**Background**

A builder of automated work cells needs a six-axis industrial robot arm with a gripper for drink bottles. In the first cells it moves bottles from a tray to a rack, work now done by hand. Later cells will use the same arm with customers' own tools, so it must carry far more than a bottle. The builder expects to take 1,000 arms a year.

**Goals**

- Carry 10 kg at the tool flange, with a reach of 1,420 mm from the waist axis to the wrist centre.
- Bear 300 N downward at the flange, which is the payload at 3 g.
- Serve stations up to 150° to either side of straight ahead.
- Turn at 170°/s or more on each of the three main axes, and at 350°/s or more on each wrist axis.
- Return to a taught point within 0.1 mm.
- Grip a bottle 52 mm across that weighs 0.5 kg, and keep hold of it if the air fails.
- Hold its pose when power fails, and restart without finding its zeros again.
- Cost no more than EUR 9,000 to make, without the controller.

**Constraints**

- Arm and gripper together weigh at most 150 kg.
- The foot fits a pad 320 mm square, with four M16 bolts on a 250 mm square.
- The tool flange follows ISO 9409-1-50-4-M6.
- The existing controller stands in its own cabinet. It supplies 200 V three-phase, of which the arm may draw 1 kW on average, and air at 6 bar.
- Tools need 24 V at 0.7 A, three inputs and three outputs, at a socket on the moving arm beyond the shoulder.
- The cell is indoors, with dust and spilt drinks: IP54.

---

**What the shoulder has to hold**

The worst static case is the arm stretched out level. The flange then lies 1.37 m from the shoulder axis, so the payload alone asks for 10 × 9.81 × 1.37 = 134 N m. With links and gripper I estimate 404 N m. This figure governs the layout, because every kilogram beyond the shoulder adds to it.

I set the shoulder 150 mm ahead of the waist axis and 450 mm up. The upper arm is 600 mm long, the elbow rises 200 mm and the forearm runs 640 mm. That gives 150 + 600 + √(200² + 640²) = 1,420 mm. With the shoulder on the waist axis, the links would have to be 150 mm longer. Payload and gripper would then add 10.4 × 9.81 × 0.15 = 15 N m, which makes 419 N m before what the links themselves add.

The shoulder gets a cycloidal reducer 159 mm across, 141:1, rated at 412 N m. A counterbalance would relieve it, but it adds mass and cost, and the static load just fits without one.

**A waist with a hole in it**

A motor on the waist axis would push the cables into an outside loop that has to follow the whole turn. I put the motor beside the axis instead. Its 31-tooth pinion drives a 97-tooth gear round a cable pipe of 50 mm bore, and that gear drives a hollow reducer of 32.54:1, about 102:1 in all. I estimate the stretched arm's inertia at 57 kg m². Reaching 210°/s in 0.2 s then takes 57 × 18.3 = 1,040 N m, against a peak of 1,225. To spare the castings, the controller takes 0.4 s, which needs half of that, 520 N m.

The hard stop stands at 171°. The drive's peak puts 1,225 / 0.123 = 10 kN on it. The S355 post is 22 × 16 mm above its root fillet and loaded 31 mm higher, so it sees 10,000 × 31 / 939 = 330 MPa, just under yield. In a crash at speed it folds and spares the casting, and is then replaced.

**Torque and speed, axis by axis**

Three motor sizes serve six axes, which helps the cost. Each has a spring brake and an absolute encoder.

- Waist: 490 N m rated. The motor allows 295°/s, and I rate the axis at 210.
- Shoulder: 404 N m needed, 412 rated, 1,029 peak; 190°/s.
- Elbow: 152 N m needed, 240 rated, 612 peak, through a 126:1 cycloidal reducer; 210°/s.
- Roll: 60 N m rated through two spur stages, 28:1; 400°/s.
- Bend: 10 × 9.81 × 0.1 = 9.8 N m with the load at the flange, or 21 with it out at the bottle; 26 rated; 400°/s.
- Flange: 9.8 N m for a load 100 mm off its axis; 14.7 rated; 600°/s.

**An upper arm that resists twist**

The arm hangs on one side of the turret, carried by the reducers' own bearings. A fork round the shoulder would need a second bearing and a second cheek. A one-sided arm twists, though, so its middle is a box, open at its ends and at three round holes, about 112 mm wide at its inner face and 70 deep, with walls of 6.5 to 8.5 mm. The harness runs inside. I estimate 0.6 mm of sideways movement at the flange for 100 N. At the mouths the box's roof runs out in arches of R30 and R18, since square corners would gather stress there.

**A closed wrist with its motors close behind**

The bend and flange motors could sit behind the elbow, but they would need concentric shafts along the forearm. I put them inside the forearm near the wrist. This costs 1.6 × 9.81 × 0.43 = 7 N m at the shoulder and saves those shafts. Hypoid sets of 50:1 and 35:1 turn the drive across the wrist, and a mitre pair takes it on to the flange.

A hollow wrist would pass hoses straight through, but it leaves an opening to spilt drink, and only one 3 mm hose has to cross. The air crosses the bend axis in a swivel and the flange axis in the flange's own bore. A preloaded crossed-roller bearing, 70 × 90 × 10, holds the wrist in the thick cheek of its fork. The ball bearing in the thin cheek floats.

**Holding a bottle without air**

A spring shuts the jaws and air opens them. Each finger has a V with 20° flanks. At 40 N a jaw and a friction of 0.2, bare flanks would grip along the bottle with 4 × 40 / (2 cos 20°) × 0.2 = 17 N, against 15 N for 0.5 kg at 3 g. A bottle could fly out on so little, so a rubber pad of 8 × 14 × 2 mm is glued to each flank, and the V is cut 2 mm deeper to make room. Each jaw opens 4 mm, so the pads clear the bottle by 1.8 mm.

**Castings and cuts for a thousand a year**

Turret, upper arm, elbow casing, gearbox lid, forearm, wrist gearbox and wrist housing are sand cast in A356 and heat treated. Die casting needs dear tools for seven large parts, and its steel cores can't leave a box that is wider than its mouths. Sand casting asks for 1.5° of draft and 3 mm of stock on machined faces. The base doesn't move, so it is ductile iron.

The arm's sheet covers are laser-cut aluminium, and brackets are laser-cut and bent steel, so neither needs press tools. The cable guard is moulded in ABS. Spur gears and the layshaft are 16MnCr5, hobbed, case hardened and ground. The roll spindle, drive shaft, hubs and tool flange are turned in 42CrMo4 and ground on their seats. The wrist's motor mounts and cover and the gripper's adapter and fingers are machined from 6061, and gaskets are die cut. Motors, the gripper's cylinder, jaws and pads, cycloidal reducers, hypoid sets, the mitre pair, bearings and seals are bought.

**Cables that twist instead of rubbing**

The waist twists the harness between ties 385 mm apart: 170° / 0.385 = 440° a metre. The roll axis twists 423 mm of it through its hollow spindle and the forearm, about 450° a metre. Two sleeved loops cross shoulder and elbow. An 8-pin tool socket sits on the elbow, where the wrist's harness also unplugs. Four C cells in the base keep the encoders counting.

**Putting it together and getting back in**

The turret takes its reducer and cable pipe, goes onto the base, and then gets its motor. Shoulder reducer, upper arm and elbow follow. Lid, spindle and forearm are built on the bench and slide into the elbow casing. The wrist is built and shimmed as a unit, then bolted from behind along four flutes in the forearm. Harness, guard, the remaining covers and the connector plate come last. The connector plate draws off with its cables attached, and the cells change from outside.

**Check against the brief**

- Reach: met, 1,420 mm.
- Payload: 10 kg at the flange fits by estimate, with the shoulder at 404 of 412 N m. That leaves 2%, which the castings' real masses could use up, so it is to be tested. If they do, the shoulder needs a larger reducer or a counterbalance. With 10 kg out at the bottle it needs about 415, just over its rating, so reducer life falls in hard cycles at full reach. How far it falls is still to be worked out.
- 300 N at the flange: the drives hold it. The shoulder needs 404 − 134 + 411 = 681 N m of its 1,029. The castings are to be tested. In hard waist starts I estimate 54 to 57 MPa at the arches and the elbow shelf, against a fatigue limit near 60. That is too close for castings whose cracking could drop the load, so the controller is set to take 0.4 s, not 0.2, between rest and 210°/s. This lengthens a move by up to 0.2 s and halves the waist's torque. The stress then swings by at most 57 / 2 = 29 MPa either way, which leaves a factor of two, about what is usual for sand castings. That counts the waist alone: the steady stress from weight and the shoulder's own starts must still be added before release.
- 150° each side: met, 170°.
- Speeds: met for each axis alone, and also when bend and flange turn so that their speeds add. The flange's motor then has to make up both, 700°/s in sum. With the bend's spur pair of 20 and 30 teeth it would allow only 686. Its own pair has 21 and 29 on the same centres, which allows 686 × 1.5 × 21 / 29 = 745°/s, but lowers the flange's rating from 16 to 14.7 N m.
- 0.1 mm: to be tested. Play of 3.1 arcmin in the roll gears is 0.09 mm at 100 mm from that axis, if the load changes flanks. At the bottle, 215 mm out with the bend at 90°, it would be 0.19 mm, a miss. The roll gears need less play, or taught points an approach that keeps the load on one flank.
- Bottle: the spring holds it without air. To hold twice the load at 3 g, the rubber pads must reach a friction of 2 × 15 / 85 = 0.35, which is to be proved with a wet bottle.
- Power failure: brakes and battery are fitted; holding is to be tested.
- Cost: not costed. Suppliers' prices must be summed and set against EUR 9,000 before the design is released. Sand castings, laser-cut covers, shared motors and no counterbalance serve it.
- Mass: met, 130.4 kg of the 150 allowed.
- Foot: met, 283 mm square on a pad of 320, with the bolts as given.
- Tool flange: met for the 50 mm bolt circle, four M6 threads, 31.5 mm register and 6 mm dowel. The register's depth of 5 mm is to be checked against the standard.
- Supply: 200 V and 6 bar met; the 1 kW average is to be tested.
- Tool connection: met, on the elbow. Its eight pins carry 24 V at 0.7 A and the return, three inputs and three outputs.
- IP54: seals and gaskets are in place; to be tested.

design.py (build123d, millimetres) builds the pieces and their assembly, and ends with product, the parts list, where each made piece names the folder of its shop programs. Its other words: bodies: what moves as one, the first standing still; joins: how the copies of a body hold; joints: a tree, each at 0 in the pose drawn; couples: gears, screws, belts and cables; order: each copy with the way it comes from, and how far; show: about six seconds of the product at work; stands: false if it is held, hung or bolted down; mounted: what a wall, door or bench holds; yearly: how many are made in a year; spec: the ratings, loads, sizes and flows of such a product; drives: what moves each axis; tools: tool points with their payload; harnesses: wires and cables with their ends, holds and runs, cut to length. Part 1 of 5:

FILE: design.py
"""Six-axis industrial arm: 10 kg at 1,420 mm, with a closed wrist and a bottle gripper."""

import math
from collections import namedtuple
from contextlib import contextmanager
from functools import cache

from build123d import *


# Each link has a frame of its own: x forward, y to the left, z up, with all axes at zero.
# A place on a face is (y, z) on an X side, (x, z) on a Y side and (x, y) on a Z side.
CENTRE = (0, 0)


def polar(radius, angle, centre=CENTRE):
    return centre[0] + radius * math.cos(math.radians(angle)), centre[1] + radius * math.sin(math.radians(angle))


def ring(d, count, start=0.0, centre=CENTRE):
    return [polar(d / 2, start + 360 * k / count, centre) for k in range(count)]


def grid(us, vs):
    return [(u, v) for u in us for v in vs]


# ---------------------------------------------------------------- sizes
# Axes
SHOULDER_X, SHOULDER_Z = 150, 450
UPPER_ARM, ELBOW_RISE, FOREARM, FLANGE = 600, 200, 640, 100
SHOULDER, ELBOW, ROLL, WRIST = (SHOULDER_X, SHOULDER_Z), (0, UPPER_ARM), (0, ELBOW_RISE), (FOREARM, 0)
POSE = {"J1": 0, "J2": 5, "J3": -55, "J4": 0, "J5": 60, "J6": 0}
# J1 meets its stop 1 degree past each end, J2 and J3 theirs 2 degrees past; the stops are renewed after a collision.
RANGE = {"J1": (-170, 170), "J2": (-90, 160), "J3": (-90, 200), "J4": (-190, 190), "J5": (-140, 140), "J6": (-270, 270)}

# Shop
STOCK, DRAFT, LEAD_IN = 3, 1.5, 0.5
EDGE_BREAK = 0.3  # on the open rims of the castings' milled faces
SLIP, EASY, TIGHT, K5 = 0.04, 0.15, 0.02, 0.007  # off a shaft that slips in, off a large spigot; on one that is pressed, on one in a small bearing
G6 = 0.01  # off a ground journal that slides into its bearing
NIP = 0.2  # by which a clamped ring stands out of its seat: twice the scatter of its width
PRELOAD = 0.02  # by which a spacer between two angular contact bearings is shorter than the web between their outer rings: about 300 N
SHIM = 0.5  # each shim is chosen at assembly, from 0.3 to 0.7 in steps of 0.02
PITCH = {3: 0.5, 4: 0.7, 5: 0.8, 6: 1, 8: 1.25, 10: 1.5, 12: 1, 15: 1, 16: 1.5, 17: 1, 23: 1, 30: 1, 32: 1.5}
CLEAR = {3: 3.4, 4: 4.5, 5: 5.5, 6: 6.6, 8: 9, 10: 11, 16: 18}
HEAD = {3: (5.5, 2.5), 4: (7, 3), 5: (8.5, 4), 6: (10, 5), 8: (13, 6), 10: (16, 8)}  # ISO 4762: across, key
KEY = {8: (2, 1.2), 10: (3, 1.8), 12: (4, 2.5), 19: (6, 3.5), 20: (6, 3.5)}  # DIN 6885 by shaft: width, depth of the seat
CORD, GROOVE_W, GROOVE_DEPTH, PORT_RING = 2, 2.8, 1.6, 10  # ISO 3601 face seals
# A diamond pin clocks what a spigot or a round dowel centres, and lets their distance stray 0.1 each way
DiamondPin = namedtuple("DiamondPin", "shank head land waist")  # shank and head end 0.3 off the floors of their holes, so it can't wander
DIAMOND_PINS, DIAMOND_PLAY = {5: DiamondPin(8.7, 7.7, 0.7, 3.2), 6: DiamondPin(10.7, 10.7, 0.8, 3.8), 8: DiamondPin(10.7, 10.7, 1.1, 5)}, 0.03

# Servo motors
Motor = namedtuple("Motor", "square flange corner length cap cap_length spigot spigot_length circle screw shaft shoulder shaft_end key_length draw")
LARGE = Motor(130, 14, 38, 175, 76, 31, 110, 5, 145, 8, 19, 8, 50, 32, 6)
MEDIUM = Motor(90, 9, 28, 135, 76, 27, 80, 6, 100, 6, 10, 8, 32, 18, 4)
SMALL = Motor(40, 5, 12, 92, 36, 18, 30, 2.5, 46, 3, 8, 8, 20.5, 10, 3)
SOCKETS = {LARGE: {"power": (33, -147), "brake": (20, -34)}, MEDIUM: {"power": (20, -116)}, SMALL: {}}  # size, place along the motor
SOCKET_H, PLUG_RISE, PLUG_REACH, PLUG_THREAD = 8, 1.1, 1.4, {33: 23, 20: 17, 16: 12}
# The small motors have both sockets in a block behind the flange, facing back: from, to, width, height; their height and their places across
SOCKET_BLOCK, BLOCK_RISE, BLOCK_SOCKETS = (-5.5, -17, 25, 14), 9, {"power": ("Micro-Fit 2x3", 6.3), "encoder": ("Nano-Fit 2x4", -6)}
SIGNAL_PLUG = 16  # signals have M12 plugs, which fit no socket for power or brake

# Cycloidal reducers of shoulder and elbow, from the case's mounting face
Reducer = namedtuple("Reducer", "d flange barrel back front output face case_circle case_screw circle screw hub pinion motor motor_z")
J2_REDUCER = Reducer(159, 16, 136, 30, 28, 118, 34, 147, 6, 96, 10, 30, 16, LARGE, -49)
J3_REDUCER = Reducer(133, 16, 112, 27, 25, 94, 31, 123, 5, 74, 8, 20, 12, MEDIUM, -42)
CASE_GRIP = 10

# Their cycloidal stages, and the waist's: a main bearing, two discs and a main bearing, each of one width
Stage = namedtuple("Stage", "d start width hole pins cranks gear gear_z seal seal_z")
J1_STAGE = Stage(160, 235, 9, 60, 52, 125.4, 31, 274.5, 176, 224)
J2_STAGE = Stage(J2_REDUCER.output, -J2_REDUCER.back, 11, 32, 40, 47.4, 31, 24, J2_REDUCER.output, 20)
J3_STAGE = Stage(J3_REDUCER.output, -J3_REDUCER.back, 10, 22, 40, 34.4, 22, 21, J3_REDUCER.output, 18)

# Gears: module, teeth
J1_PINION, J1_WHEEL = (1.5, 31), (1.5, 97)
J4_PINION, LAY_WHEEL, LAY_PINION, J4_WHEEL = (1, 21), (1, 84), (1, 17), (1, 119)
WRIST_PINION, WRIST_WHEEL, IDLER_WHEEL, BEVEL = (1, 20), (1, 30), (1, 34), (2, 24)
FLANGE_PINION, FLANGE_WHEEL = (1, 21), (1, 29)  # the J6 motor also makes up the turns of J5, so it is geared faster, on the same centres
# Off the teeth of each gear: the spur gears are ground, the mitre gears lapped and shimmed. That leaves 3.1 arcmin at J4 and 2.9 in the mitre pair.
BACKLASH, BEVEL_BACKLASH = 0.02, 0.01
J1_BACKLASH, J4_BACKLASH = 0.07, 0.05  # off these two motors' pinions, whose centres also stray with the motor's spigot and bearings
J1_RATIO, J2_RATIO, J3_RATIO, J5_HYPOID, J6_HYPOID = 32.54, 141, 126, 50, 35


def pitch_radius(gear):
    return gear[0] * gear[1] / 2


def tip(gear):
    return gear[0] * (gear[1] + 2)


# Base
FOOT, FOOT_H, ANCHORS = 283, 15, grid((-125, 125), (-125, 125))
FOOT_BLEND = [(0, 3.2), (2, 3.1), (3.2, 1.2), (7, -0.2)]  # from the foot into the wall: over the anchors' seats, out from the wall
BASE_H, BASE_TOP, BASE_CEILING, BASE_WALL = 210, 216, 186, 18
BASE_LOW, BASE_HIGH, BASE_NOSE, BASE_BACK = 129, 104, 30, -98
WINDOW, PANEL, PANEL_T, PANEL_SEAL = (-66, 66, 42, 184), (-87, 87, 26, 208), 4, 1.6
PANEL_SCREWS, WINDOW_R, PANEL_R, PANEL_SPACER = grid((-76, 76), (37, 197)), 8, 6, 16
MAIN_SOCKET, BATTERY, BOARD, EARTH = (-42, 128), (26, 78), (24, 150), (-24, 52)
SOCKET_SCREWS = grid((MAIN_SOCKET[0] - 16, MAIN_SOCKET[0] + 16), (MAIN_SOCKET[1] - 51.5, MAIN_SOCKET[1] + 51.5))  # size 16 B
# Its frame has four places, 14.65 each, for crimp modules: a double one of 20 contacts, one of 17 and one of 25. Middle, places, pitch, contacts by row
MODULE_W, MODULE_H, MODULE_DEPTH, FRAME_SCREWS = 34, 14.65, 8, grid((-13.5, 13.5), (-38.75, 38.75))
MODULES = {"power": (-1, 2, 6.4, (5, 5, 5, 5)), "brake": (0.5, 1, 4.5, (6, 5, 6)), "signal": (1.5, 1, 3.4, (8, 9, 8))}
BATTERY_SCREWS = grid((BATTERY[0] - 34, BATTERY[0] + 34), (BATTERY[1] - 18, BATTERY[1] + 18))
PANEL_TAPS = [*SOCKET_SCREWS, *BATTERY_SCREWS, EARTH]
CELLS = grid((-13.5, 13.5), (-13.5, 13.5))
AIR_INLETS = [(-56, 58), (-39, 58)]
BOARD_W, BOARD_H, BOARD_T, BOARD_STAND = 72, 56, 1.6, 12
BOARD_HOLES = grid((-31, 31), (-23, 23))
NAMEPLATE = (-12, 32)
BASE_EARTH = polar(62.5, 220)
FLOOR_Z, FLOOR_T, FLOOR_INSET, LEDGE_INSET, LEDGE_TOP = 9, 4, 14, 24, 23  # a plate on a ledge closes the base from below
FLOOR_SCREWS = [*grid((-75, 120.5), (-42, 42)), *grid((-55, BASE_NOSE), (-110, 110)), *(polar(110, a, (BASE_NOSE, 0)) for a in (-56, 56))]
FLOOR_TIES = {"base left": ((0, 33), -90), "base right": ((0, -33), 90)}  # place, turn
# The waist's stop. Pads and post take the drive's peak, 10 kN, unharmed. In a crash the soft post folds at 20 kN and takes up the arm's 380 J
STOP_BLOCK, STOP_BLOCK_TOP, STOP_BLOCK_W, STOP_BLOCK_FOOT, STOP_BLOCK_SCREWS = (114, 136, -31, 31), 273, 16, 14, grid((124,), (-22, 22))
STOP_BLOCK_HOLES = [(y, x - STOP_BLOCK[0]) for x, y in STOP_BLOCK_SCREWS]
STOP_PAD, STOP_PAD_T, STOP_ANGLE = 20, 3, RANGE["J1"][1] + 1
STOP_DOG, DOG_SEAT, DOG_TIP, DOG_SCREWS = (-133, -113.5, -29, 29), 10, 260, grid((-122,), (-19, 19))

# Waist
J1_CASE_D, J1_CASE_Z, J1_CARRIER_D, J1_CARRIER_Z, J1_SPIGOT = 222, 221, 176, 213, 182
J1_CARRIER_BOLTS, J1_CASE_BOLTS, JACK_HOLES = ring(125, 9), ring(204, 8, 22.5), ring(125, 3, 60)
PIPE_D, PIPE_BORE, PIPE_TOP, PIPE_FLANGE, PIPE_SCREWS = 56, 50, 338, 6, ring(71, 4)  # with its bush it stands 12 over the deck, so nothing runs down it
CENTRE_GEAR_Z, CENTRE_GEAR_W, CENTRE_GEAR_SCREWS, J1_BEARING_Z = 286, 14, ring(82, 6), 303
SUN_BEARING_Z, WAVE_H = 264, 1
J1_CARRIER_DOWEL, J1_CASE_DOWEL = polar(62.5, 100), (-102, 0)
J1_DRAIN, J1_DRAIN_Y, J1_DRAIN_Z = polar(62.5, 260), -105, 198  # grease leaves under the reducer

# Turret
TABLE_Z, TABLE_R, DECK_Z, DECK_R = 278, 136, 326, 114
J1_MOTOR, J1_MOTOR_Z = (0, pitch_radius(J1_PINION) + pitch_radius(J1_WHEEL)), 346
J2_CASE_Y = -70
J2_MOTOR_Y = J2_CASE_Y - J2_REDUCER.motor_z
J2_STOPS, STOP_D, STOP_H = [polar(106, a, SHOULDER) for a in (215, 255)], 32, 17
STOP_PIN, STOP_PILOT, STOP_FLOOR = 22, 14, 8
WALL_TOP, J2_PORT = 533, (SHOULDER_X, -34.5)  # grease leaves on the motor's side of the reducer
SIDE_LUGS, GREASE_PORT, GREASE_PORT_Y, OPTION_BOSS = grid((-53, 53), (290,)), (0, 312), 163, (182, 376)
WALL_PAD = (150, 204, -63, -46)
GREASE_OUTLET = (58, -11)
TURRET_CLAMP, TURRET_CLAMP_Z = (-42, -88), 344
GUARD_TOP, GUARD_WALL, GUARD_SCREWS = 500, 3, [(20, -79), (-102, -34), (-99, 24)]
# The guard stands on foam, which washers let it squeeze by a third. A slit foam grommet fills each arch: side, level, middle, radius, bundle
GUARD_SEAL, GROMMET_T, GROMMET_NIP, ARCH_LEAN = 1, 8, 1.5, 3.5
GUARD_FOOT, HOOD_FOOT = (-93, 39, -70, 26), (-80, -4, -73)
ARCHES = {"side": ("-Y", -70, (TURRET_CLAMP[0], 364), 25, 15), "rear": ("+X", -90, (-6, 385), 12, 10), "front": ("+X", 37, (-6, 385), 12, 10)}
NOTCH_HALF, NOTCH_TOP, NOTCH_SEAL = 20, PIPE_TOP + 3.5, 5  # the guard is notched over the pipe, and foam seals it there against the motor's seat
DECK_TIE, TIE_T, TIE_LEG, TIE_NECK, TIE_BAR = (62, 14), 3, 13, 47, 55
# A mast holds the harness over the pipe, 385 above the ties on the base's floor: J1 twists it 440 degrees a metre at most
MAST, MAST_TIE, MAST_SPAN = (-53, 12), 113, 14
MAST_SCREWS = ring(MAST_SPAN, 2, 0, MAST)

# Harness sleeve and its saddles
SLEEVE, SADDLE_SPAN, SADDLE_T, SADDLE_W = 40, 56, 1.5, 16
BUNDLE, CUFF = 16, 12

# Upper arm
ARM_HUB_R, ARM_HALF, ARM_TOP_R, ARM_TAPER = 83, 62, 71, 10
ARM_J2_Y, ARM_J3_Y, ARM_INNER_Y, ARM_OUTER_Y = -89, -96, -122, -192
ARM_J2_SEAT, ARM_J3_SEAT, TROUGH = -121, -123, 35
ARM_HOLES, ARM_HOLE_D = grid((0,), (163, 302, 440)), 45
ARM_BOX, ARM_WALL = (156, 490), 7  # between these heights the arm is a closed box, and the harness runs inside it
LOWER_ARCH_R, UPPER_ARCH_R, ARCH_RUN = 30, 18, 24  # at each mouth the box's roof runs out into the side walls in an arch, and the upper pads with it
HUB_RIB = (65, 80)  # an arched rib over the shoulder's hub: inner and outer radius
ARM_EARTH, LOWER_PADS, UPPER_PADS = (24, 92), grid((-31, 31), [(202, 234)]), grid((-32, 32), [(454, ARM_BOX[1])])  # pads inside the box take the cover's screws
J2_LUG, J2_LUG_Y = (92, 124), J2_CASE_Y - 4  # the lug that meets the shoulder's stops: inner and outer radius, face
ARM_CLAMPS = [(130, -136), (515, -146)]  # height, face
ARM_COVER_SCREWS, ARM_COVER_T, ARM_COVER_TOP = grid((-30, 30), (210, 226, 462, 478)), 1.5, 540
ARM_OPTION_HOLES, COVER_TAIL_HOLES, ARM_EARS = grid((-15, 15), (248, 468)), grid((359, 388), (-20, 20)) + grid((404,), (-15, 15)), grid((-74, 74), (58,))
COVER_SLANT, COVER_HEAD = 15, (24, -6)  # the cover ends in a slanted tie plate with two holes
J2_PLUGS, CAP_Y, CAP_T = [polar(36, a) for a in (190, 350)], -132, 1.5  # the plugs lie 6 under the axis, between the carrier's bolts
ARM_PLUGS = [*J2_PLUGS, ELBOW]

# Elbow
J3_CASE_Y = -77
J3_MOTOR_Y = J3_CASE_Y - J3_REDUCER.motor_z
J3_STOP, J3_PORT, J3_PORT_X = polar(90, 35), (-52, 0), -69
BOX_BACK, BOX_FLOOR, BOX_JOINT, LID_FACE, BOX_FRONT, BOX_R = 112, 130, 169, 180, 194, 78
J4_OFFSET = 72
J4_MOTOR = (J4_OFFSET, ELBOW_RISE)
STAGE_1, STAGE_2 = pitch_radius(J4_PINION) + pitch_radius(LAY_WHEEL), pitch_radius(LAY_PINION) + pitch_radius(J4_WHEEL)
LAYSHAFT = polar(STAGE_2, -math.degrees(math.acos((STAGE_2**2 + J4_OFFSET**2 - STAGE_1**2) / (2 * STAGE_2 * J4_OFFSET))), ROLL)
LID_SCREWS = [*(polar(70.5, a, ROLL) for a in (65, 115, 160, 205, 250)), *(polar(53, a, LAYSHAFT) for a in (-85, -25)), polar(24, 35, J4_MOTOR)]
LID_DOWELS = [polar(70.5, 137, ROLL), polar(53, -55, LAYSHAFT)]  # a diamond pin and a round one
RETAINER_SCREWS, SPINDLE_BOLTS, SPINDLE_BORE, SPINDLE_END = ring(109, 6, 45), ring(56, 8, 22.5), 32, 199
J4_WHEEL_X, LAY_WHEEL_X = 147, 133
LAY_FLOAT = 0.3  # room at the shoulder of the layshaft's front journal, which slides into the bearing in the lid as that goes on
J4_BEARING_X, SPINDLE_DOWEL = BOX_JOINT - NIP, (0, 28)
SHELF_Z, SHELF_EDGE, SHELF_HOLES, SHELF_SIDE_HOLES = 80, 34, grid((-30, 20), (-25, 20)), grid((-30, 20), (68.5,))
SHELF_BLEND = 8  # where the shelf braces the gearbox's back
J4_GLASS, J4_GLASS_Y, J4_FILLER, J4_FILLER_Z, J4_DRAIN = (149, 202), 106, (145, 0), 281, (40, 118)
ELBOW_CLAMP_WAY = 42
ELBOW_CLAMP, OPTION_HOLES = polar(162, ELBOW_CLAMP_WAY), grid((128, 152), (208,))
SOCKET_PLATE_Z, SOCKET_POSTS, ELBOW_TIE = SHELF_Z + 36, SHELF_HOLES[1::2], (42, -44)  # where the wrist's harness unplugs
WRIST_SOCKET, ENCODER_SOCKET, TOOL_SOCKET, AIR_ELBOWS, SOCKET_THREAD = (-27, -31), (-27, -3), (-54, -16), grid((6,), (-26, -6)), 13
# A tube beside the J4 motor closes the roll spindle. Its gland grips the wrist's harness on the axis, 410 from the stay: J4 twists it 450 degrees a metre at most
TUBE_END, TUBE_D, TUBE_FLANGE, TUBE_FLANGE_T, TUBE_FLAT, TUBE_RECESS, TUBE_SCREWS, LINER_BORE = 22, 38, 70, 10, 26, 43, ring(61, 3, 60), 28
GLAND_THREAD, GLAND_DEPTH, GLAND_H, GLAND_BORE, GLAND_GRIP, WRIST_BUNDLE = 32, 10, 20, 24, 12, 9.5

# Forearm: x, left side, right side, half height and corner radius on the left, the same on the right
FOREARM_START, FOREARM_END, FOREARM_WALL = 196, 506, 5
GEAR_SIDE = -87
JOINT_SECTION = (54, GEAR_SIDE, 48, 26, 47, 27)
FOREARM_ROWS = [
    (FOREARM_START - STOCK, 47, -47, 47, 45, 47, 45),
    (228, 46, -46, 46, 44, 46, 44),
    (263, 43, -43, 43, 41, 43, 41),
    (298, 43, -45, 43, 41, 42, 39),
    (333, 43, -53, 43, 40, 38, 31),
    (368, 45, -66, 44, 38, 34, 24),
    (403, 48, -80, 46, 34, 35, 22),
    (438, 52, -86, 48, 29, 42, 25),
    (473, *JOINT_SECTION),
    (FOREARM_END + STOCK, *JOINT_SECTION),
]
HATCH_Y, HATCH_SCREWS = GEAR_SIDE - 2, [(424, 0), *grid((490,), (-14, 14))]
GEARBOX_BOLTS, GEARBOX_DOWELS, PLATE_SCREWS = grid((-49, 34), (-41, 41)), grid((44,), (-18, 18)), grid((8,), (-40, 40))
FLUTE_START, FLUTE_END, FLUTE_W, FLUTE_FLOOR = 340, FOREARM_END - 15, 15, 36.5  # a straight driver reaches the gearbox's bolts along four flutes
HOSE_WAY = (39, 0)

# Wrist gearbox
PLATE_T, WHEEL_W, WHEEL_HUB, WHEEL_HUB_D = 8, 8, 5, 14
GEARBOX_START = FOREARM_END + PLATE_T
SPUR_FLOOR, FORK_ROOT, FORK_GAP, FORK_RELIEF = GEARBOX_START + WHEEL_W + 2 * WHEEL_HUB, 537, 33, 42.5
GEARBOX_ROWS = [(GEARBOX_START - STOCK, *JOINT_SECTION), (554, 54, GEAR_SIDE, 50, 26, 49, 23), (597, 55, GEAR_SIDE, 55, 24, 53, 15), (FOREARM, 55, GEAR_SIDE, 57, 22, 56, 12)]
# The J6 pinion lies 3.5 further out than that of J5, so its neck passes 2 clear of the tips of the J5 ring in full mesh.
# Heads and rings are drawn to their pitch surfaces, which their teeth pass by 1.2 each way
J5_PINION, J6_PINION, PINION_NECK = (-62, 17), (-65.5, -17), 14
J5_PINION_HEAD, J6_PINION_HEAD = (13.2, FOREARM - 45, FOREARM - 33), (11.6, FOREARM - 25, FOREARM - 13)  # pitch diameter, from, to
J5_RING, J6_RING, MESH_GAP = (72, 88), (42, 53), 0.1  # inside and outside of the teeth
DRIVE_SHAFT, IDLER_REACH = (-2, J6_PINION[1]), pitch_radius(WRIST_WHEEL) + pitch_radius(IDLER_WHEEL)
IDLER = polar(IDLER_REACH, -math.degrees(math.acos(math.dist(J6_PINION, DRIVE_SHAFT) / 2 / IDLER_REACH)), J6_PINION)
J5_MOTOR, J6_MOTOR = (J5_PINION[0] + 24, J5_PINION[1] - 7), (DRIVE_SHAFT[0] + 7, DRIVE_SHAFT[1] + 24)  # 25 between centres
PINIONS, PINION_BACK, PINION_SHANK, PRELOAD_THREAD = [J5_PINION, J6_PINION], SPUR_FLOOR + 9, 16, 30
PINION_SEAL, NEEDLE_X, NEEDLE_W = 572, 576, 16
STAND_X, STAND_SCREWS = 474, [(15, 0), (3, 18)]
STAY_SCREW, STAY_TIE, STAY_CRANK = (-13, -28), 46, 12
STAND_FLOOR, LID_PILOT = STAND_X + WHEEL_W + 2 * WHEEL_HUB, 35
COVER_Y, COVER_D, COVER_T, GEAR_ROOM, COVER_SCREWS, GASKET_T = -79, 110, 8, 92, ring(101, 6), 0.5
WRIST_GLASS, WRIST_PLUGS = (0, 27), [(-26, 18), (14, -29)]
DUCT_Y, DUCT_R, DUCT_SCREWS = 52, 34, grid((528, 595, 661), (-21, 21))
# A crossed roller bearing in the thick cheek holds J5 both ways along its axis. The ball bearing in the thin cheek floats, and takes radial load only
J5_BEARING, J5_BEARING_Y, FAR_BEARING_Y, FLOAT = "SX011814", -38, 36, 1
RETAINER_T, J5_RETAINER_BORE, J5_RETAINER_SCREWS, J5_RETAINER_EAR = 3, 85, ring(96, 6, 30), 8

# Wrist housing and flange
HOUSING_HALF, HOUSING_BACK, HOUSING_H, HOUSING_FRONT, HOUSING_WALL, COLLAR_D = 31, -42, 45, 72, 5.5, 82
BEVEL_ROOM, BEVEL_FLOOR, BEVEL_WIDTH, BEVEL_DISH, BEVEL_BACK, SEAL_POST = 53, 14, 10.5, 20, 27.5, 16
HUB_NOSE, CROSS_END, CROSS_KEY = BEVEL_BACK + 1, 68, 60
HUB_END, HUB_SCREWS, FAR_HUB_SCREWS = 48, [polar(30.5, a) for a in range(55, 306, 50)], ring(31, 4, 45)
RING_BACK, RING_FRONT, RING_SCREWS = 44, 92, ring(71, 8, 22.5)
HUB_DOWEL, HUB_SPIGOT, SPIGOT_END, RING_WEB = polar(30.5, 180), 50, HUB_END + 4, HUB_END + SHIM + 4
# The gripper's air crosses J5 in a swivel on its axis, and J6 in the flange's own bore, whose tail turns in a pressure seal
SWIVEL_Y, SWIVEL_RISE, SWIVEL_REACH, SWIVEL_STEM = HOUSING_HALF - 2, 19.5, 32, 6
AIR_SEAL, AIR_SEAL_X, LOCK_NUT = (12, 18, 4), 2, (15, 25, 5)
FLANGE_D, REGISTER, TOOL_SCREWS, TOOL_DOWEL = 63, 31.5, ring(50, 4, 45), (0, 25)  # ISO 9409-1-50-4-M6

# Gripper
ADAPTER_T, GRIPPER_X, GRIPPER_D, GRIPPER_L, GRIPPER_SCREWS = 8, 126, 38, 32, grid((0,), (-15, 15))
JAW_FACE, JAW_SCREWS, JAW_STROKE = 164, grid((6, 13), (0,)), 4
BOTTLE_X, BOTTLE_R, FINGER_H = 215, 26, 14
GRIP_PAD_W, GRIP_PAD_T, GRIP_PAD_IN = 8, 2, 2.2  # width, thickness, and how far its middle lies from the bottle's line of touch toward the root of the V

# Bearings and lip seals: bore, outside, width
BEARINGS = {"698": (8, 19, 6), "6900": (10, 22, 6), "7001": (12, 28, 8), "7905": (25, 42, 9), "7906": (30, 47, 9), "6808": (40, 52, 7),
            "6813": (65, 85, 10), J5_BEARING: (70, 90, 10), "7013": (70, 100, 13)}
SEALS = {12: (19, 5), 16: (24, 4), 40: (52, 7), 56: (72, 8), 75: (85, 5), 80: (95, 8)}
SEAT = {name: outer - (TIGHT / 2 if outer < 50 else 2 * TIGHT if outer > 80 else TIGHT) for name, (_, outer, _) in BEARINGS.items()}  # K7; N7 for the large rings in aluminium
PINION_SEAT = PINION_BACK + 2 * BEARINGS["7001"][2]
CROSS_SPACER = (HUB_NOSE + BEARINGS["7905"][2], SPIGOT_END - BEARINGS["7905"][2])  # from, to
FLANGE_SPACER = (RING_BACK + BEARINGS["7905"][2], 74)
THIN_NUTS = {8: 13, 10: 14, 12: 15, 17: 20}  # across the flats
WASHERS, SEAL_WASHERS = {3: (11, 1.5), 4: (14, 2), 6: (25, 3)}, {8: (18, 2), 10: (22, 2)}  # by screw: outside, thickness

# Witness dots: side, level, place. The two of an axis line up at its zero, which finds the motor's turn again
DOT_D, J1_MARK = 2, 225
DOTS = {"Base": [("+Z", BASE_H, polar(115, J1_MARK))], "Turret": [("+X", 231, (-60, SHOULDER_Z))], "Upper arm": [("+X", ARM_HUB_R - 1, (-97, 0)), ("+Z", UPPER_ARM + ARM_TOP_R - 2, (0, -104))],
        "Elbow casing": [("+Z", 76, (0, -65))], "Gearbox lid": [("+Z", ELBOW_RISE + 64, (191, 0))], "Forearm": [("+Z", 49.5, (202, 0))], "Wrist gearbox": [("+Z", 54, (FOREARM, -39))],
        "Wrist housing": [("+Z", HOUSING_H - 1, (0, -23))], "Bearing ring": [("+Y", COLLAR_D / 2, (0, RING_FRONT - 3))], "Tool flange": [("+Y", FLANGE_D / 2, (0, FLANGE - 3.5))]}


# ---------------------------------------------------------------- sketches and features
WAY = {"+X": Vector(1, 0, 0), "-X": Vector(-1, 0, 0), "+Y": Vector(0, 1, 0), "-Y": Vector(0, -1, 0), "+Z": Vector(0, 0, 1), "-Z": Vector(0, 0, -1)}
FEATURES = []  # the machined features of the piece last built, from which its programs are written
CUTS = []  # what is to come off the casting in hand


def other(side):
    return {"+": "-", "-": "+"}[side[0]] + side[1]


def sign(side):
    return 1 if side[0] == "+" else -1


def point(side, level, place=CENTRE):
    u, v = place
    return Vector({"X": (level, u, v), "Y": (u, level, v), "Z": (u, v, level)}[side[-1]])


def seat(side, level, place=CENTRE, turn=0.0):
    """A plane on a face, with its z out of that side."""
    return Plane(point(side, level, place), point(side, 0, polar(1, turn)), WAY[side])


def laid(side, level, sketch):
    """A sketch on a face, looking out of that side."""
    face = {"X": Plane.YZ.offset(level), "Y": Plane.XZ.offset(-level), "Z": Plane.XY.offset(level)}[side[1]] * sketch
    return face if face.normal_at().dot(WAY[side]) > 0 else -face


def belt(*circles):
    """The outline drawn anticlockwise round circles (u, v, radius); a negative radius is a hollow, 0 a corner."""
    pairs = list(zip(circles, circles[1:] + circles[:1]))
    normals = [math.degrees(math.atan2(b[1] - a[1], b[0] - a[0]) - math.acos((a[2] - b[2]) / math.dist(a[:2], b[:2]))) for a, b in pairs]
    rim = []
    for k, (a, b) in enumerate(pairs):
        if a[2]:
            swept = (normals[k] - normals[k - 1]) % 360 - 360 * (a[2] < 0)
            rim.append(Edge.make_three_point_arc(*(polar(a[2], normals[k - 1] + swept * f, a) for f in (0, 0.5, 1))))
        rim.append(Edge.make_line(polar(a[2], normals[k], a), polar(b[2], normals[k], b)))
    return Face(Wire(rim))


def outline(*corners, clockwise=False):
    """A polygon, anticlockwise through corners (u, v) or (u, v, radius)."""
    circles, corners = [], corners[::-1] if clockwise else corners
    for k, corner in enumerate(corners):
        here, r = Vector(corner[:2]), corner[2] if len(corner) > 2 else 0
        back, on = ((Vector(corners[i % len(corners)][:2]) - here).normalized() for i in (k - 1, k + 1))
        bend = on.cross(back).Z
        centre = here + (back + on) * (r / abs(bend)) if r else here
        circles.append((centre.X, centre.Y, math.copysign(r, bend)))
    return belt(*circles)


def slab(u0, u1, v0, v1, r=0):
    return outline((u0, v0, r), (u1, v0, r), (u1, v1, r), (u0, v1, r))


def tile(w, h, r=0, at=CENTRE):
    return slab(at[0] - w / 2, at[0] + w / 2, at[1] - h / 2, at[1] + h / 2, r)


def disc(d, at=CENTRE):
    return Face(Wire.make_circle(d / 2, Plane((*at, 0))))


def octagon(across, corner, r=2):
    a, b = across / 2, across / 2 - corner
    return outline(*((u, v, r) for u, v in ((a, -b), (a, b), (b, a), (-b, a), (-a, b), (-a, -b), (-b, -a), (b, -a))))


def rounded(sketch, radius):
    """A sketch with its sharp corners filleted."""
    face = sketch.faces()[0]
    sides = face.outer_wire().order_edges()
    sharp = [a @ 1 for a, b in zip(sides, sides[1:] + sides[:1]) if (a % 1).dot(b % 0) < 0.99]
    return face.fillet_2d(radius, [corner for corner in face.vertices() if any((corner.center() - place).length < 0.01 for place in sharp)])


def prism(axis, start, end, sketch, taper=0.0, edge=0.0):
    """A sketch drawn out from one level to another, with draft and a rounded far edge."""
    side = ("+" if end > start else "-") + axis[-1]
    with BuildPart() as part:
        extrude(laid(side, start, sketch), abs(end - start), taper=taper)
        if edge:
            fillet(part.faces().sort_by(Axis((0, 0, 0), WAY[side]))[-1].edges(), edge)
    return part.part


def blended(shape, radius):
    """Adds a shape to a casting, with a fillet where it joins."""
    add(shape)
    if radius:
        fillet(edges(Select.NEW), radius)


def boss(axis, start, end, sketch, taper=DRAFT, edge=0.0, blend=0.0):
    blended(prism(axis, start, end, sketch, taper, edge), blend)


def pad(axis, start, end, *sketches):
    add([prism(axis, start, end, sketch) for sketch in sketches])


def hollow(axis, start, end, *sketches, taper=0.0, edge=0.0):
    add([prism(axis, start, end, sketch, taper, edge) for sketch in sketches], mode=Mode.SUBTRACT)


def creases(shape):
    """The edges at which two faces meet at an angle."""
    normals = {}
    for face in shape.faces():
        for edge in face.edges():
            normals.setdefault(edge, []).append(face.normal_at(edge @ 0.5))
    return [edge for edge, pair in normals.items() if pair[0].dot(pair[-1]) < 0.95]


def chamfered(corners):
    """(radius, z) through corners (diameter, z) or (diameter, z, chamfer)."""
    spots, out = [Vector(c[0] / 2, c[1]) for c in corners], []
    for k, corner in enumerate(corners):
        near = [spots[k] + (spots[i % len(spots)] - spots[k]).normalized() * corner[2] for i in (k - 1, k + 1)] if len(corner) > 2 else [spots[k]]
        out += [(p.X, p.Y) for p in near]
    return out


def revolved(*corners):
    return Solid.revolve(Face(Wire.make_polygon([(r, 0, z) for r, z in chamfered(corners)])), 360, Axis.Z)


def turned(*corners):
    FEATURES.append(dict(kind="turn", profile=chamfered(corners)))
    add(revolved(*corners))


def contour(side, top, floor, sketch):
    """A step of a piece that is milled from the solid."""
    FEATURES.append(dict(kind="contour", side=side, top=top, floor=floor, sketch=sketch))
    pad(side, floor, top, sketch)


@contextmanager
def machining():
    """A casting's faces and pockets come off in one cut, and its holes in a second."""
    CUTS.append({"pockets": [], "holes": []})
    yield
    for shapes in CUTS.pop().values():
        add(shapes, mode=Mode.SUBTRACT)


def take_off(kind, shapes):
    if CUTS:
        CUTS[-1][kind] += shapes
    else:
        add(shapes, mode=Mode.SUBTRACT)


def pocket(side, top, floor, sketch, kind="pocket"):
    FEATURES.append(dict(kind=kind, side=side, top=top, floor=floor, sketch=sketch))
    take_off("pockets", [prism(side, floor, top, sketch)])


def face_off(side, level, sketch, kind="face"):
    """Takes the stock off an open face; kind "pocket" where walls stand near."""
    pocket(side, level + sign(side) * (STOCK + 1), level, sketch, kind)


def sink(side, top, places, *corners):
    take_off("holes", [seat(side, top, place).location * revolved(*corners) for place in places])


def bore(side, top, floor, d, place=CENTRE):
    """An H7 seat with its lead-in."""
    FEATURES.append(dict(kind="bore", side=side, top=top, floor=floor, d=d, places=[place]))
    depth = abs(top - floor)
    sink(side, top, [place], (0, 0), (d + 2 * LEAD_IN, 0), (d, -LEAD_IN), (d, -depth), (0, -depth))


def drill(side, top, depth, d, places, kind="drill"):
    """Kinds: "drill", "dot", "passage" and "ream" end in the drill's point, "spot" is flat."""
    FEATURES.append(dict(kind=kind, side=side, top=top, floor=top - sign(side) * depth, d=d, places=places))
    cone = 0 if kind == "spot" else d / 2 * math.tan(math.radians(20))
    sink(side, top, places, (0, 0), (d, 0), (d, -depth), (0, -depth - cone))


def thread(side, top, depth, size, places):
    FEATURES.append(dict(kind="tap", side=side, top=top, floor=top - sign(side) * depth, d=size, places=places))
    sink(side, top, places, (0, 0), (size, 0), (size, -depth), (0, -depth))


def tap(side, top, depth, size, places):
    drill(side, top, depth + 2 * PITCH[size], size - PITCH[size], places)
    thread(side, top, depth, size, places)


def screw_holes(side, top, head, end, size, places):
    """Clearance holes to the level end, counterbored or spot-faced to the level head."""
    drill(side, top, abs(top - head), HEAD[size][0] + 1, places, "spot")
    drill(side, head, abs(head - end) + 0.5, CLEAR[size], places)


def witness_dots(piece):
    for side, level, place in DOTS[piece]:
        drill(side, level + 1, 2.5, DOT_D, [place], "dot")


def groove(side, level, ring_bore, place=CENTRE):
    """The groove of a face O-ring."""
    d = ring_bore + CORD
    FEATURES.append(dict(kind="groove", side=side, top=level, floor=level - sign(side) * GROOVE_DEPTH, d=d, places=[place]))
    sink(side, level, [place], (d - GROOVE_W, 0), (d + GROOVE_W, 0), (d + GROOVE_W, -GROOVE_DEPTH), (d - GROOVE_W, -GROOVE_DEPTH))


def key_shape(shaft, z, length):
    r = KEY[shaft][0] / 2
    return belt((0, z - length / 2 + r, r), (0, z + length / 2 - r, r))


def key_floor(shaft):
    return shaft / 2 - KEY[shaft][1]


def key_seat(shaft, z, length):
    pocket("+X", shaft / 2 + 0.5, key_floor(shaft), key_shape(shaft, z, length), "key seat")


def keyway(shaft, start, end):
    width = KEY[shaft][0]
    reach = key_floor(shaft) + width + 0.2
    FEATURES.append(dict(kind="keyway", width=width, reach=reach, start=start, end=end))
    hollow("Z", start, end, slab(0, reach, -width / 2, width / 2))


def flank(module, teeth, backlash):
    """One side of the involute tooth gap that lies on +x, from the root to past the tip."""
    pitch = module * teeth / 2
    base, root = pitch * math.cos(math.radians(20)), pitch - 1.25 * module

    def involute(r):
        angle = math.acos(min(base / r, 1))
        return math.tan(angle) - angle

    radii = [root + 2.35 * module * k / 7 for k in range(8)]
    return [polar(r, math.degrees(math.pi / 2 / teeth + backlash / 2 / pitch - involute(pitch) + involute(r))) for r in radii]


def tooth_gap(module, teeth, backlash):
    left = [Vector(p) for p in flank(module, teeth, backlash)]
    right = [Vector(p.X, -p.Y) for p in left]
    out = Vector(left[-1].X + module, 0)
    return Face(Wire([Edge.make_spline(right), Edge.make_line(right[-1], out), Edge.make_line(out, left[-1]), Edge.make_spline(left[::-1]), Edge.make_line(left[0], right[0])]))


def spur_teeth(gear, start, end, backlash=BACKLASH):
    FEATURES.append(dict(kind="teeth", gear=gear, start=start, end=end, backlash=backlash))
    gap = prism("Z", start, end, tooth_gap(*gear, backlash))
    with PolarLocations(0, gear[1]):
        add(gap, mode=Mode.SUBTRACT)


def back_cone():
    """The plane that touches a mitre gear's back cone on +x; the gear's apex is the origin."""
    return Plane((0, 0, 2 * pitch_radius(BEVEL)), (1, 0, -1), (1, 0, 1))


def bevel_toe():
    """The size of a mitre gear's teeth at their small end, as a share of that at the back cone."""
    return 1 - BEVEL_WIDTH / math.sqrt(2) / pitch_radius(BEVEL)


def bevel_rim():
    """The blank of a mitre gear, from the dish in its face over the front cone and the tips to its back."""
    r, addendum, toe, dish = pitch_radius(BEVEL), BEVEL[0] / math.sqrt(2), bevel_toe(), LOCK_NUT[1] + 3
    return (dish, BEVEL_DISH), (dish, 2 * r * toe - dish / 2), (2 * toe * (r + addendum), toe * (r - addendum)), (2 * (r + addendum), r - addendum), (2 * (2 * r - BEVEL_BACK), BEVEL_BACK)


def bevel_teeth():
    cone = back_cone()
    ends = [Plane(cone.origin * f, cone.x_dir, cone.z_dir) * tooth_gap(BEVEL[0] * f, BEVEL[1] * math.sqrt(2), BEVEL_BACKLASH * f).outer_wire() for f in (bevel_toe() - 0.02, 1.02)]
    with PolarLocations(0, BEVEL[1]):
        add(Solid.make_loft(ends, ruled=True), mode=Mode.SUBTRACT)


def sheet(thickness, blank, *holes, bends=()):
    """A blank with its holes, folded up at lines across it: (x, angle), from left to right. The inner radius is the thickness."""
    flat = blank.cut(*holes).faces()[0] if holes else blank
    FEATURES.append(dict(kind="sheet", thickness=thickness, flat=flat, bends=bends))
    place, start, parts = Location(), -1000, []
    for x, angle in (*bends, (1000, 0)):
        allowance = math.radians(abs(angle)) * 1.38 * thickness
        end = x - allowance / 2
        leg = prism("Z", 0, thickness, (flat & slab(start, end, -1000, 1000)).faces()[0])
        parts.append(place * leg)
        if angle:
            hinge = Vector(end, 0, 2 * thickness if angle > 0 else -thickness)
            parts.append(place * Solid.revolve(leg.faces().sort_by(Axis.X)[-1], abs(angle), Axis(hinge, (0, -angle, 0))))
            place = place * Pos(hinge) * Rot(0, -angle, 0) * Pos(-hinge) * Pos(-allowance, 0, 0)
            start = end + allowance
    add(parts)


def discs(d, places):
    return [disc(d, place) for place in places]


def shifted(places, by):
    return [(u + by[0], v + by[1]) for u, v in places]


def motor_bolts(motor, place=CENTRE):
    return ring(motor.circle, 4, 45, place)


def case_bolts(reducer, place=CENTRE):
    return ring(reducer.case_circle, 16, 11.25, place)


def carrier_bolts(reducer, place=CENTRE):
    return ring(reducer.circle, 9, 10, place)


def case_dowel(reducer, place=CENTRE):
    return polar(reducer.case_circle / 2, 0, place)


def carrier_dowel(reducer, place=CENTRE):
    return polar(reducer.circle / 2, 270, place)


def module_contacts(name):
    """The contacts of one of the main socket's modules, row by row, from the socket's middle."""
    middle, _, pitch, rows = MODULES[name]
    return [((k - (count - 1) / 2) * pitch, middle * MODULE_H + (row - (len(rows) - 1) / 2) * pitch) for row, count in enumerate(rows) for k in range(count)]


def saddle_screws(place, way=90):
    return ring(SADDLE_SPAN, 2, way - 90, place)


def stop_seats(level, places):
    for place in places:
        bore("-Y", level, level + STOP_PILOT, STOP_PIN, place)
    tap("-Y", level + STOP_PILOT, 16, 8, places)


def motor_seat(side, level, floor, motor, place, through=0):
    """Face, the step for the O-ring on the spigot, bore and screws."""
    face_off(side, level, tile(motor.square + 8, motor.square + 8, 0.155 * motor.square, place), "pocket")
    pocket(side, level, level - sign(side) * GROOVE_DEPTH, disc(motor.spigot + 2 * GROOVE_W, place))
    bore(side, level - sign(side) * GROOVE_DEPTH, floor, motor.spigot, place)
    tap(side, level, through or 2 * motor.screw + 2, motor.screw, motor_bolts(motor, place))


# ---------------------------------------------------------------- base
def base_plan(z, inset=0):
    half = BASE_LOW + (BASE_HIGH - BASE_LOW) * z / BASE_H - inset
    back, corner = BASE_BACK + 4 + z / 50 + inset, 26 - inset
    return laid("+Z", z, belt((BASE_NOSE, 0, half), (back + corner, half - corner, corner), (back + corner, corner - half, corner)))


def floor_plan(inset):
    """The base's outline at the floor, with its flattened nose."""
    return rounded(base_plan(0, inset) & slab(-FOOT, FOOT / 2 - 2 - inset, -FOOT, FOOT), 12)


@cache
def base_room():
    with BuildPart() as room:
        loft([base_plan(-STOCK, BASE_WALL), base_plan(BASE_CEILING, BASE_WALL)])
        fillet(room.faces().sort_by(Axis.Z)[-1].edges(), 6)
        split(bisect_by=Plane((FOOT / 2 - BASE_WALL - 2, 0, 0), z_dir=(-50, 0, -1)))
        hollow("Z", -STOCK, LEDGE_TOP, tile(FOOT, FOOT) - floor_plan(LEDGE_INSET))
        pad("X", BASE_BACK, -60, slab(*WINDOW, WINDOW_R))
        pad("Z", BASE_CEILING, BASE_TOP + STOCK, disc(92))
    return room.part


@cache
def base_skin():
    edge = FOOT / 2
    with BuildPart() as skin:
        loft([base_plan(5), base_plan(BASE_H)])
        fillet(skin.faces().sort_by(Axis.Z)[-1].edges(), 5)
        cove = Solid.make_loft([base_plan(FOOT_H + rise, -out).outer_wire() for rise, out in FOOT_BLEND], ruled=True)
        add(cove.cut(prism("Z", BASE_H / 4, 0, tile(108, 2 * FOOT), 10)))  # it runs out where the foot is relieved
        split(bisect_by=Plane((edge - 2, 0, 0), z_dir=(-50, 0, -1)))
        relief = [(-58, -edge, 8), (-46, -131, 8), (46, -131, 8), (58, -edge, 8)]
        half = [(-edge, -edge, 17), *relief, (edge, -edge, 17)]
        boss("Z", -STOCK, FOOT_H + 2, outline(*half, *((-x, -y, r) for x, y, r in half)), edge=1.2)
        hollow("Y", -edge, edge, outline((-54, -STOCK - 1), (54, -STOCK - 1), (44, 4, 6), (-44, 4, 6)))
        boss("Z", BASE_H - 8, BASE_TOP + STOCK, disc(188), blend=3)
        boss("Z", 165, BASE_TOP - 1, slab(90, edge + 1, -12, 12, 5), edge=3)
        boss("Z", BASE_H - 6, BASE_TOP + STOCK, slab(104, STOP_BLOCK[1], STOP_BLOCK[2] - 1, STOP_BLOCK[3] + 1, 6))
        for way in (-1, 1):
            add(seat("-X", -74, (way * 92, 54)).location * revolved((0, 0), (30, 0), (26, 22, 3), (0, 22)))
        boss("X", -72, BASE_BACK + PANEL_SEAL - 0.4, slab(PANEL[0] - 1, PANEL[1] + 1, PANEL[2] - 1, PANEL[3] + 0.5, 8))
    return skin.part


def make_base():
    with BuildPart() as base, machining():
        add(base_skin())
        add(base_room(), mode=Mode.SUBTRACT)
        face_off("-Z", 0, tile(FOOT + 4, FOOT + 4))
        pocket("-Z", 0, FLOOR_Z, floor_plan(FLOOR_INSET))
        tap("-Z", FLOOR_Z, 9, 4, FLOOR_SCREWS)
        drill("-Z", 0, FOOT_H + 3, CLEAR[16], ANCHORS)
        drill("-Z", BASE_CEILING - 6, 8, 19, [*J1_CARRIER_BOLTS, BASE_EARTH], "spot")
        tap("-Z", BASE_CEILING + 2, 9, 4, [BASE_EARTH])
        face_off("+Z", BASE_TOP, belt((*CENTRE, 96), (128, -24, 12), (128, 24, 12)))
        bore("+Z", BASE_TOP, J1_CARRIER_Z, J1_CARRIER_D)
        groove("+Z", J1_CARRIER_Z, 160)
        drill("+Z", J1_CARRIER_Z, 26, CLEAR[10], J1_CARRIER_BOLTS)
        drill("+Z", FOOT_H + 2, 2, 30, ANCHORS, "spot")
        face_off("-X", BASE_BACK + PANEL_SEAL, slab(PANEL[0] - 5, PANEL[1] + 5, PANEL[2] - 5, PANEL[3] + 5, 11))
        tap("-X", BASE_BACK + PANEL_SEAL, 14, 8, PANEL_SCREWS)
        drill("+Z", BASE_TOP + STOCK, 34, CLEAR[6], JACK_HOLES)
        drill("+Z", J1_CARRIER_Z, 11, 8, [J1_CARRIER_DOWEL], "ream")
        tap("+Z", BASE_TOP, 19, 10, STOP_BLOCK_SCREWS)
        drill("+Z", J1_CARRIER_Z, GROOVE_DEPTH, PORT_RING + 2 * CORD, [J1_DRAIN], "spot")
        drill("+Z", J1_CARRIER_Z - GROOVE_DEPTH, J1_CARRIER_Z - J1_DRAIN_Z, 6, [J1_DRAIN])
        tap("-Y", J1_DRAIN_Y - 4, 14, 8, [(J1_DRAIN[0], J1_DRAIN_Z)])
        drill("-Y", J1_DRAIN_Y, J1_DRAIN[1] - J1_DRAIN_Y, 5, [(J1_DRAIN[0], J1_DRAIN_Z)], "passage")
        witness_dots("Base")
    return base.part

# ---------------------------------------------------------------- turret
@cache
def turret_casting():
    low = TABLE_Z - STOCK
    with BuildPart() as turret:
        revolve(laid("-Y", 0, outline((0, low), (TABLE_R, low), (TABLE_R - 1, 296, 12), (DECK_R + 4, DECK_Z + 2, 8), (0, DECK_Z + 2))), Axis.Z)
        # the shoulder's wall, its rim and the web under the motor
        wall = outline((40, 290), (157, 284, 10), (231, 392, 20), (231, WALL_TOP, 48), (76, WALL_TOP, 48), (46, 400, 60))
        blended(prism("Y", -45, J2_CASE_Y + 2, wall, DRAFT, 4) + prism("Y", -45, J2_MOTOR_Y - 4, wall, DRAFT, 6), 3)
        boss("Y", -60, J2_CASE_Y - STOCK, disc(J2_REDUCER.d, SHOULDER), blend=2)
        boss("Y", -40, J2_MOTOR_Y + STOCK, tile(136, 136, 20, SHOULDER), blend=3)
        for stop in J2_STOPS:
            boss("Y", -60, J2_CASE_Y - STOCK, disc(STOP_D + 2, stop), blend=2)
        boss("Z", WALL_TOP - 12, WALL_TOP + 5, slab(*WALL_PAD, 4), edge=1.5)
        boss("Y", -40, J2_MOTOR_Y - 1, tile(26, 28, 9, OPTION_BOSS))
        web = prism("Y", -44, 70, outline((100, 286), (156, 286, 10), (229, 393, 20), (229, 470), (220, 470), (220, 396, 10), (158, 309, 14), (100, 309)))
        add(web & prism("X", 90, 240, outline((-44, 280), (62, 280), (56, 312, 20), (14, 400, 60), (-26, 468), (-44, 468))))
        # seat of the waist motor over its pinion
        boss("Z", 326, J1_MOTOR_Z + STOCK, tile(134, 134, 14, J1_MOTOR))
        boss("Z", 326, 318, tile(134, 134, 14, J1_MOTOR), edge=6, blend=3)
        boss("Y", 100, GREASE_PORT_Y + STOCK, belt((*GREASE_PORT, 17), (22, 326, 6), (-22, 326, 6)), blend=3)
        # lugs for transport and options, seat of the harness saddle
        for x, _ in SIDE_LUGS:
            for way in (-1, 1):
                boss("Y", way * 90, way * (TABLE_R + STOCK), slab(x - 16, x + 16, low + 0.5, 309, 6), blend=4)
        boss("X", -105, -143, slab(-17, 17, 288, 323, 5), edge=3, blend=4)
        boss("Z", 310, TURRET_CLAMP_Z + STOCK, tile(72, 22, 8, TURRET_CLAMP), blend=4)
        # grease room
        hollow("Z", low, 300, disc(tip(J1_WHEEL) + 2), taper=2, edge=3)
        hollow("Z", low, 360, disc(54))
        hollow("Z", J1_MOTOR_Z + STOCK, 288, disc(48, J1_MOTOR), taper=2, edge=4)
        hollow("Y", J2_CASE_Y - STOCK, -42, disc(J2_REDUCER.barrel - 6, SHOULDER), taper=2, edge=3)
        hollow("Y", -50, 0, disc(LARGE.spigot - 6, SHOULDER))
    return turret.part


def make_turret():
    with BuildPart() as turret, machining():
        add(turret_casting())
        face_off("-Z", TABLE_Z, disc(2 * TABLE_R + 44))
        bore("-Z", TABLE_Z, TABLE_Z + 6, J1_SPIGOT)
        pocket("-Z", TABLE_Z + 6, J1_BEARING_Z, disc(tip(J1_WHEEL) + 8))
        bore("-Z", J1_BEARING_Z, J1_BEARING_Z + 10 + WAVE_H, BEARINGS["6813"][1])
        bore("-Z", J1_BEARING_Z + 10 + WAVE_H, J1_BEARING_Z + 19, SEALS[PIPE_D][0])
        pocket("-Z", J1_BEARING_Z + 19, NOTCH_TOP, disc(PIPE_D + 4))
        tap("-Z", TABLE_Z, 22, 10, J1_CASE_BOLTS)
        drill("-Z", TABLE_Z, 11, 8, [J1_CASE_DOWEL], "ream")
        pocket("-Z", TABLE_Z, TABLE_Z + DOG_SEAT, slab(-TABLE_R - 12, *STOP_DOG[1:], 4.1))
        tap("-Z", TABLE_Z + DOG_SEAT, 17, 8, DOG_SCREWS)
        motor_seat("+Z", J1_MOTOR_Z, J1_MOTOR_Z - 6, LARGE, J1_MOTOR)
        pocket("+Z", J1_MOTOR_Z - 6, TABLE_Z + 5.5, disc(tip(J1_PINION) + 4.5, J1_MOTOR))
        face_off("+Z", TURRET_CLAMP_Z, tile(78, 28, 11, TURRET_CLAMP), "pocket")
        tap("+Z", TURRET_CLAMP_Z, 13, 5, saddle_screws(TURRET_CLAMP))
        tap("+Z", DECK_Z + 2, 12, 5, [*GUARD_SCREWS, DECK_TIE, *MAST_SCREWS])
        drill("+Z", DECK_Z + 2, 2, 18, [GREASE_OUTLET], "spot")
        tap("+Z", DECK_Z, DECK_Z - J1_BEARING_Z + 3, 8, [GREASE_OUTLET])
        tap("+Z", 323, 18, 10, [(-130, 0)])
        face_off("-Y", J2_CASE_Y, belt((*SHOULDER, 83), *((*stop, 20) for stop in J2_STOPS)), "pocket")
        bore("-Y", J2_CASE_Y, J2_CASE_Y + J2_REDUCER.back + 2, J2_REDUCER.barrel, SHOULDER)
        tap("-Y", J2_CASE_Y, 18, J2_REDUCER.case_screw, case_bolts(J2_REDUCER, SHOULDER))
        drill("-Y", J2_CASE_Y, 9, 5, [case_dowel(J2_REDUCER, SHOULDER)], "ream")
        stop_seats(J2_CASE_Y, J2_STOPS)
        motor_seat("+Y", J2_MOTOR_Y, J2_MOTOR_Y - 18, LARGE, SHOULDER)
        drill("+Z", WALL_TOP + 1, 3, 16, [J2_PORT], "spot")
        tap("+Z", WALL_TOP - 2, 33, 8, [J2_PORT])
        for side in ("-Y", "+Y"):
            for x, _ in SIDE_LUGS:
                face_off(side, sign(side) * TABLE_R, slab(x - 19, x + 19, TABLE_Z - 8, 312, 9), "pocket")
            tap(side, sign(side) * TABLE_R, 16, 10, SIDE_LUGS)
        face_off("+Y", GREASE_PORT_Y, tile(70, 50, 11, GREASE_PORT), "pocket")
        tap("+Y", GREASE_PORT_Y, 13, 8, [GREASE_PORT])
        drill("+Y", GREASE_PORT_Y, 48, 5, [GREASE_PORT])
        tap("+Y", J2_MOTOR_Y - 1, 14, 8, [OPTION_BOSS])
        witness_dots("Turret")
    return turret.part


def guard_body(inset, low):
    """The cable guard's outside, or with an inset its inside."""
    plans = [(low, *GUARD_FOOT), (420, -90, 37, -68, 24), (GUARD_TOP - inset, -66, 35, -60, 22)]
    hood = [(low, *HOOD_FOOT), (404 - inset / 3, -77, -24, -71.5), (418 - inset / 3, -72, -30, -66)]
    with BuildPart() as body:
        loft([laid("+Z", z, slab(x0 + inset, x1 - inset, y0 + inset, y1 - inset, 20 - inset)) for z, x0, x1, y0, y1 in plans], ruled=True)
        fillet(body.faces().sort_by(Axis.Z)[-1].edges(), 10 - inset)
        loft([laid("+Z", z, slab(x0 + inset, x1 - inset, y0 + inset, -40, 8 - inset)) for z, x0, x1, y0 in hood], ruled=True)
    return body.part


def arch(r, depth, at=CENTRE):
    """Its flanks lean enough for the mould's halves to shut on them."""
    half = r + depth * math.tan(math.radians(ARCH_LEAN))
    return belt((*at, r), (at[0] - half, at[1] - depth, 0), (at[0] + half, at[1] - depth, 0))


def pipe_notch(top):
    return outline((-NOTCH_HALF - 1, DECK_Z), (NOTCH_HALF + 1, DECK_Z), (NOTCH_HALF, top, 2), (-NOTCH_HALF, top, 2))


def guard_arches():
    """Ways out for the arm's harness and for the cables of the two large motors, and room for the pipe."""
    ways = [prism(side, level - 9, level + 9, arch(r, z - DECK_Z - 2, (u, z - GUARD_SEAL))) for side, level, (u, z), r, _ in ARCHES.values()]
    return [*ways, prism("Y", GUARD_FOOT[3] - 9, GUARD_FOOT[3] + 9, pipe_notch(NOTCH_TOP - GUARD_SEAL))]


def make_cable_guard():
    low = DECK_Z + 2
    with BuildPart() as guard:
        add(guard_body(0, low))
        for x, y in GUARD_SCREWS:
            boss("Z", low, low + GUARD_WALL, belt((x, y, 8), (0.75 * x, 0.55 * y, 11)))
        add([guard_body(GUARD_WALL, low - 1), *guard_arches()], mode=Mode.SUBTRACT)
        hollow("Z", low, low + GUARD_WALL, *discs(CLEAR[5], GUARD_SCREWS))
    return guard.part


def make_guard_gasket():
    x0, x1, y0, y1 = GUARD_FOOT
    with BuildPart() as gasket:
        sheet(1.5 * GUARD_SEAL, (slab(*GUARD_FOOT, 20) + slab(*HOOD_FOOT, -40, 8)).faces()[0], slab(x0 + 8, x1 - 8, y0 + 6, y1 - 6, 14), disc(PIPE_D + 5))
    return gasket.part


def make_notch_gasket():
    with BuildPart() as gasket:
        sheet(NOTCH_SEAL, slab(-NOTCH_HALF - 7, NOTCH_HALF + 7, DECK_Z + 2, J1_MOTOR_Z, 1), pipe_notch(NOTCH_TOP))
    return gasket.part


def make_grommet(name):
    """Its slit is left out."""
    _, _, (_, z), r, bundle = ARCHES[name]
    with BuildPart() as grommet:
        sheet(GROMMET_T, arch(r + GROMMET_NIP, z - DECK_Z - 2 - 1.5 * GUARD_SEAL), disc(bundle))
    return grommet.part


def make_arm_grommet():
    return make_grommet("side")


def make_motor_grommet():
    return make_grommet("rear")


# ---------------------------------------------------------------- upper arm
def stop_lug(centre, inner, outer, heading, half):
    corners = [(inner, -half, 5), (outer, -half, 5), (outer / math.cos(math.radians(half / 2)) + 2, 0, outer), (outer, half, 5), (inner, half, 5), (inner + 4, 0, inner)]
    return outline(*((*polar(r, heading + a, centre), round_off) for r, a, round_off in corners))


def arm_crank(inset=0):
    """The arm as seen from the front; the outer side has stock on it."""
    inner = [(ARM_J2_Y - 1, -100, 0), (ARM_J2_Y - 1, 98, 30), (ARM_INNER_Y, 200, 60), (ARM_INNER_Y, 470, 60), (ARM_J3_Y - 1, 524, 20), (ARM_J3_Y - 1, 690, 0)]
    outer = [(-132, 690, 0), (-158, 600, 200), (ARM_OUTER_Y - 2, 532, 50), (ARM_OUTER_Y - 2, 205, 50), (-146, 60, 200), (-130, -100, 0)]
    return prism("X", -100, 100, outline(*((y - inset, z, r) for y, z, r in inner), *((y + inset, z, r) for y, z, r in outer)))


@cache
def arm_room():
    half = ARM_HALF - ARM_WALL - 1
    plan = slab(-half, half, ARM_BOX[0] + 14, ARM_BOX[1] - 24, 30)
    with BuildPart() as room:
        boss("Y", ARM_J2_Y, -200, plan, ARM_TAPER)
        add(arm_crank(ARM_WALL + 1.5), mode=Mode.INTERSECT)
        fillet(creases(room.part), 5)
    return room.part
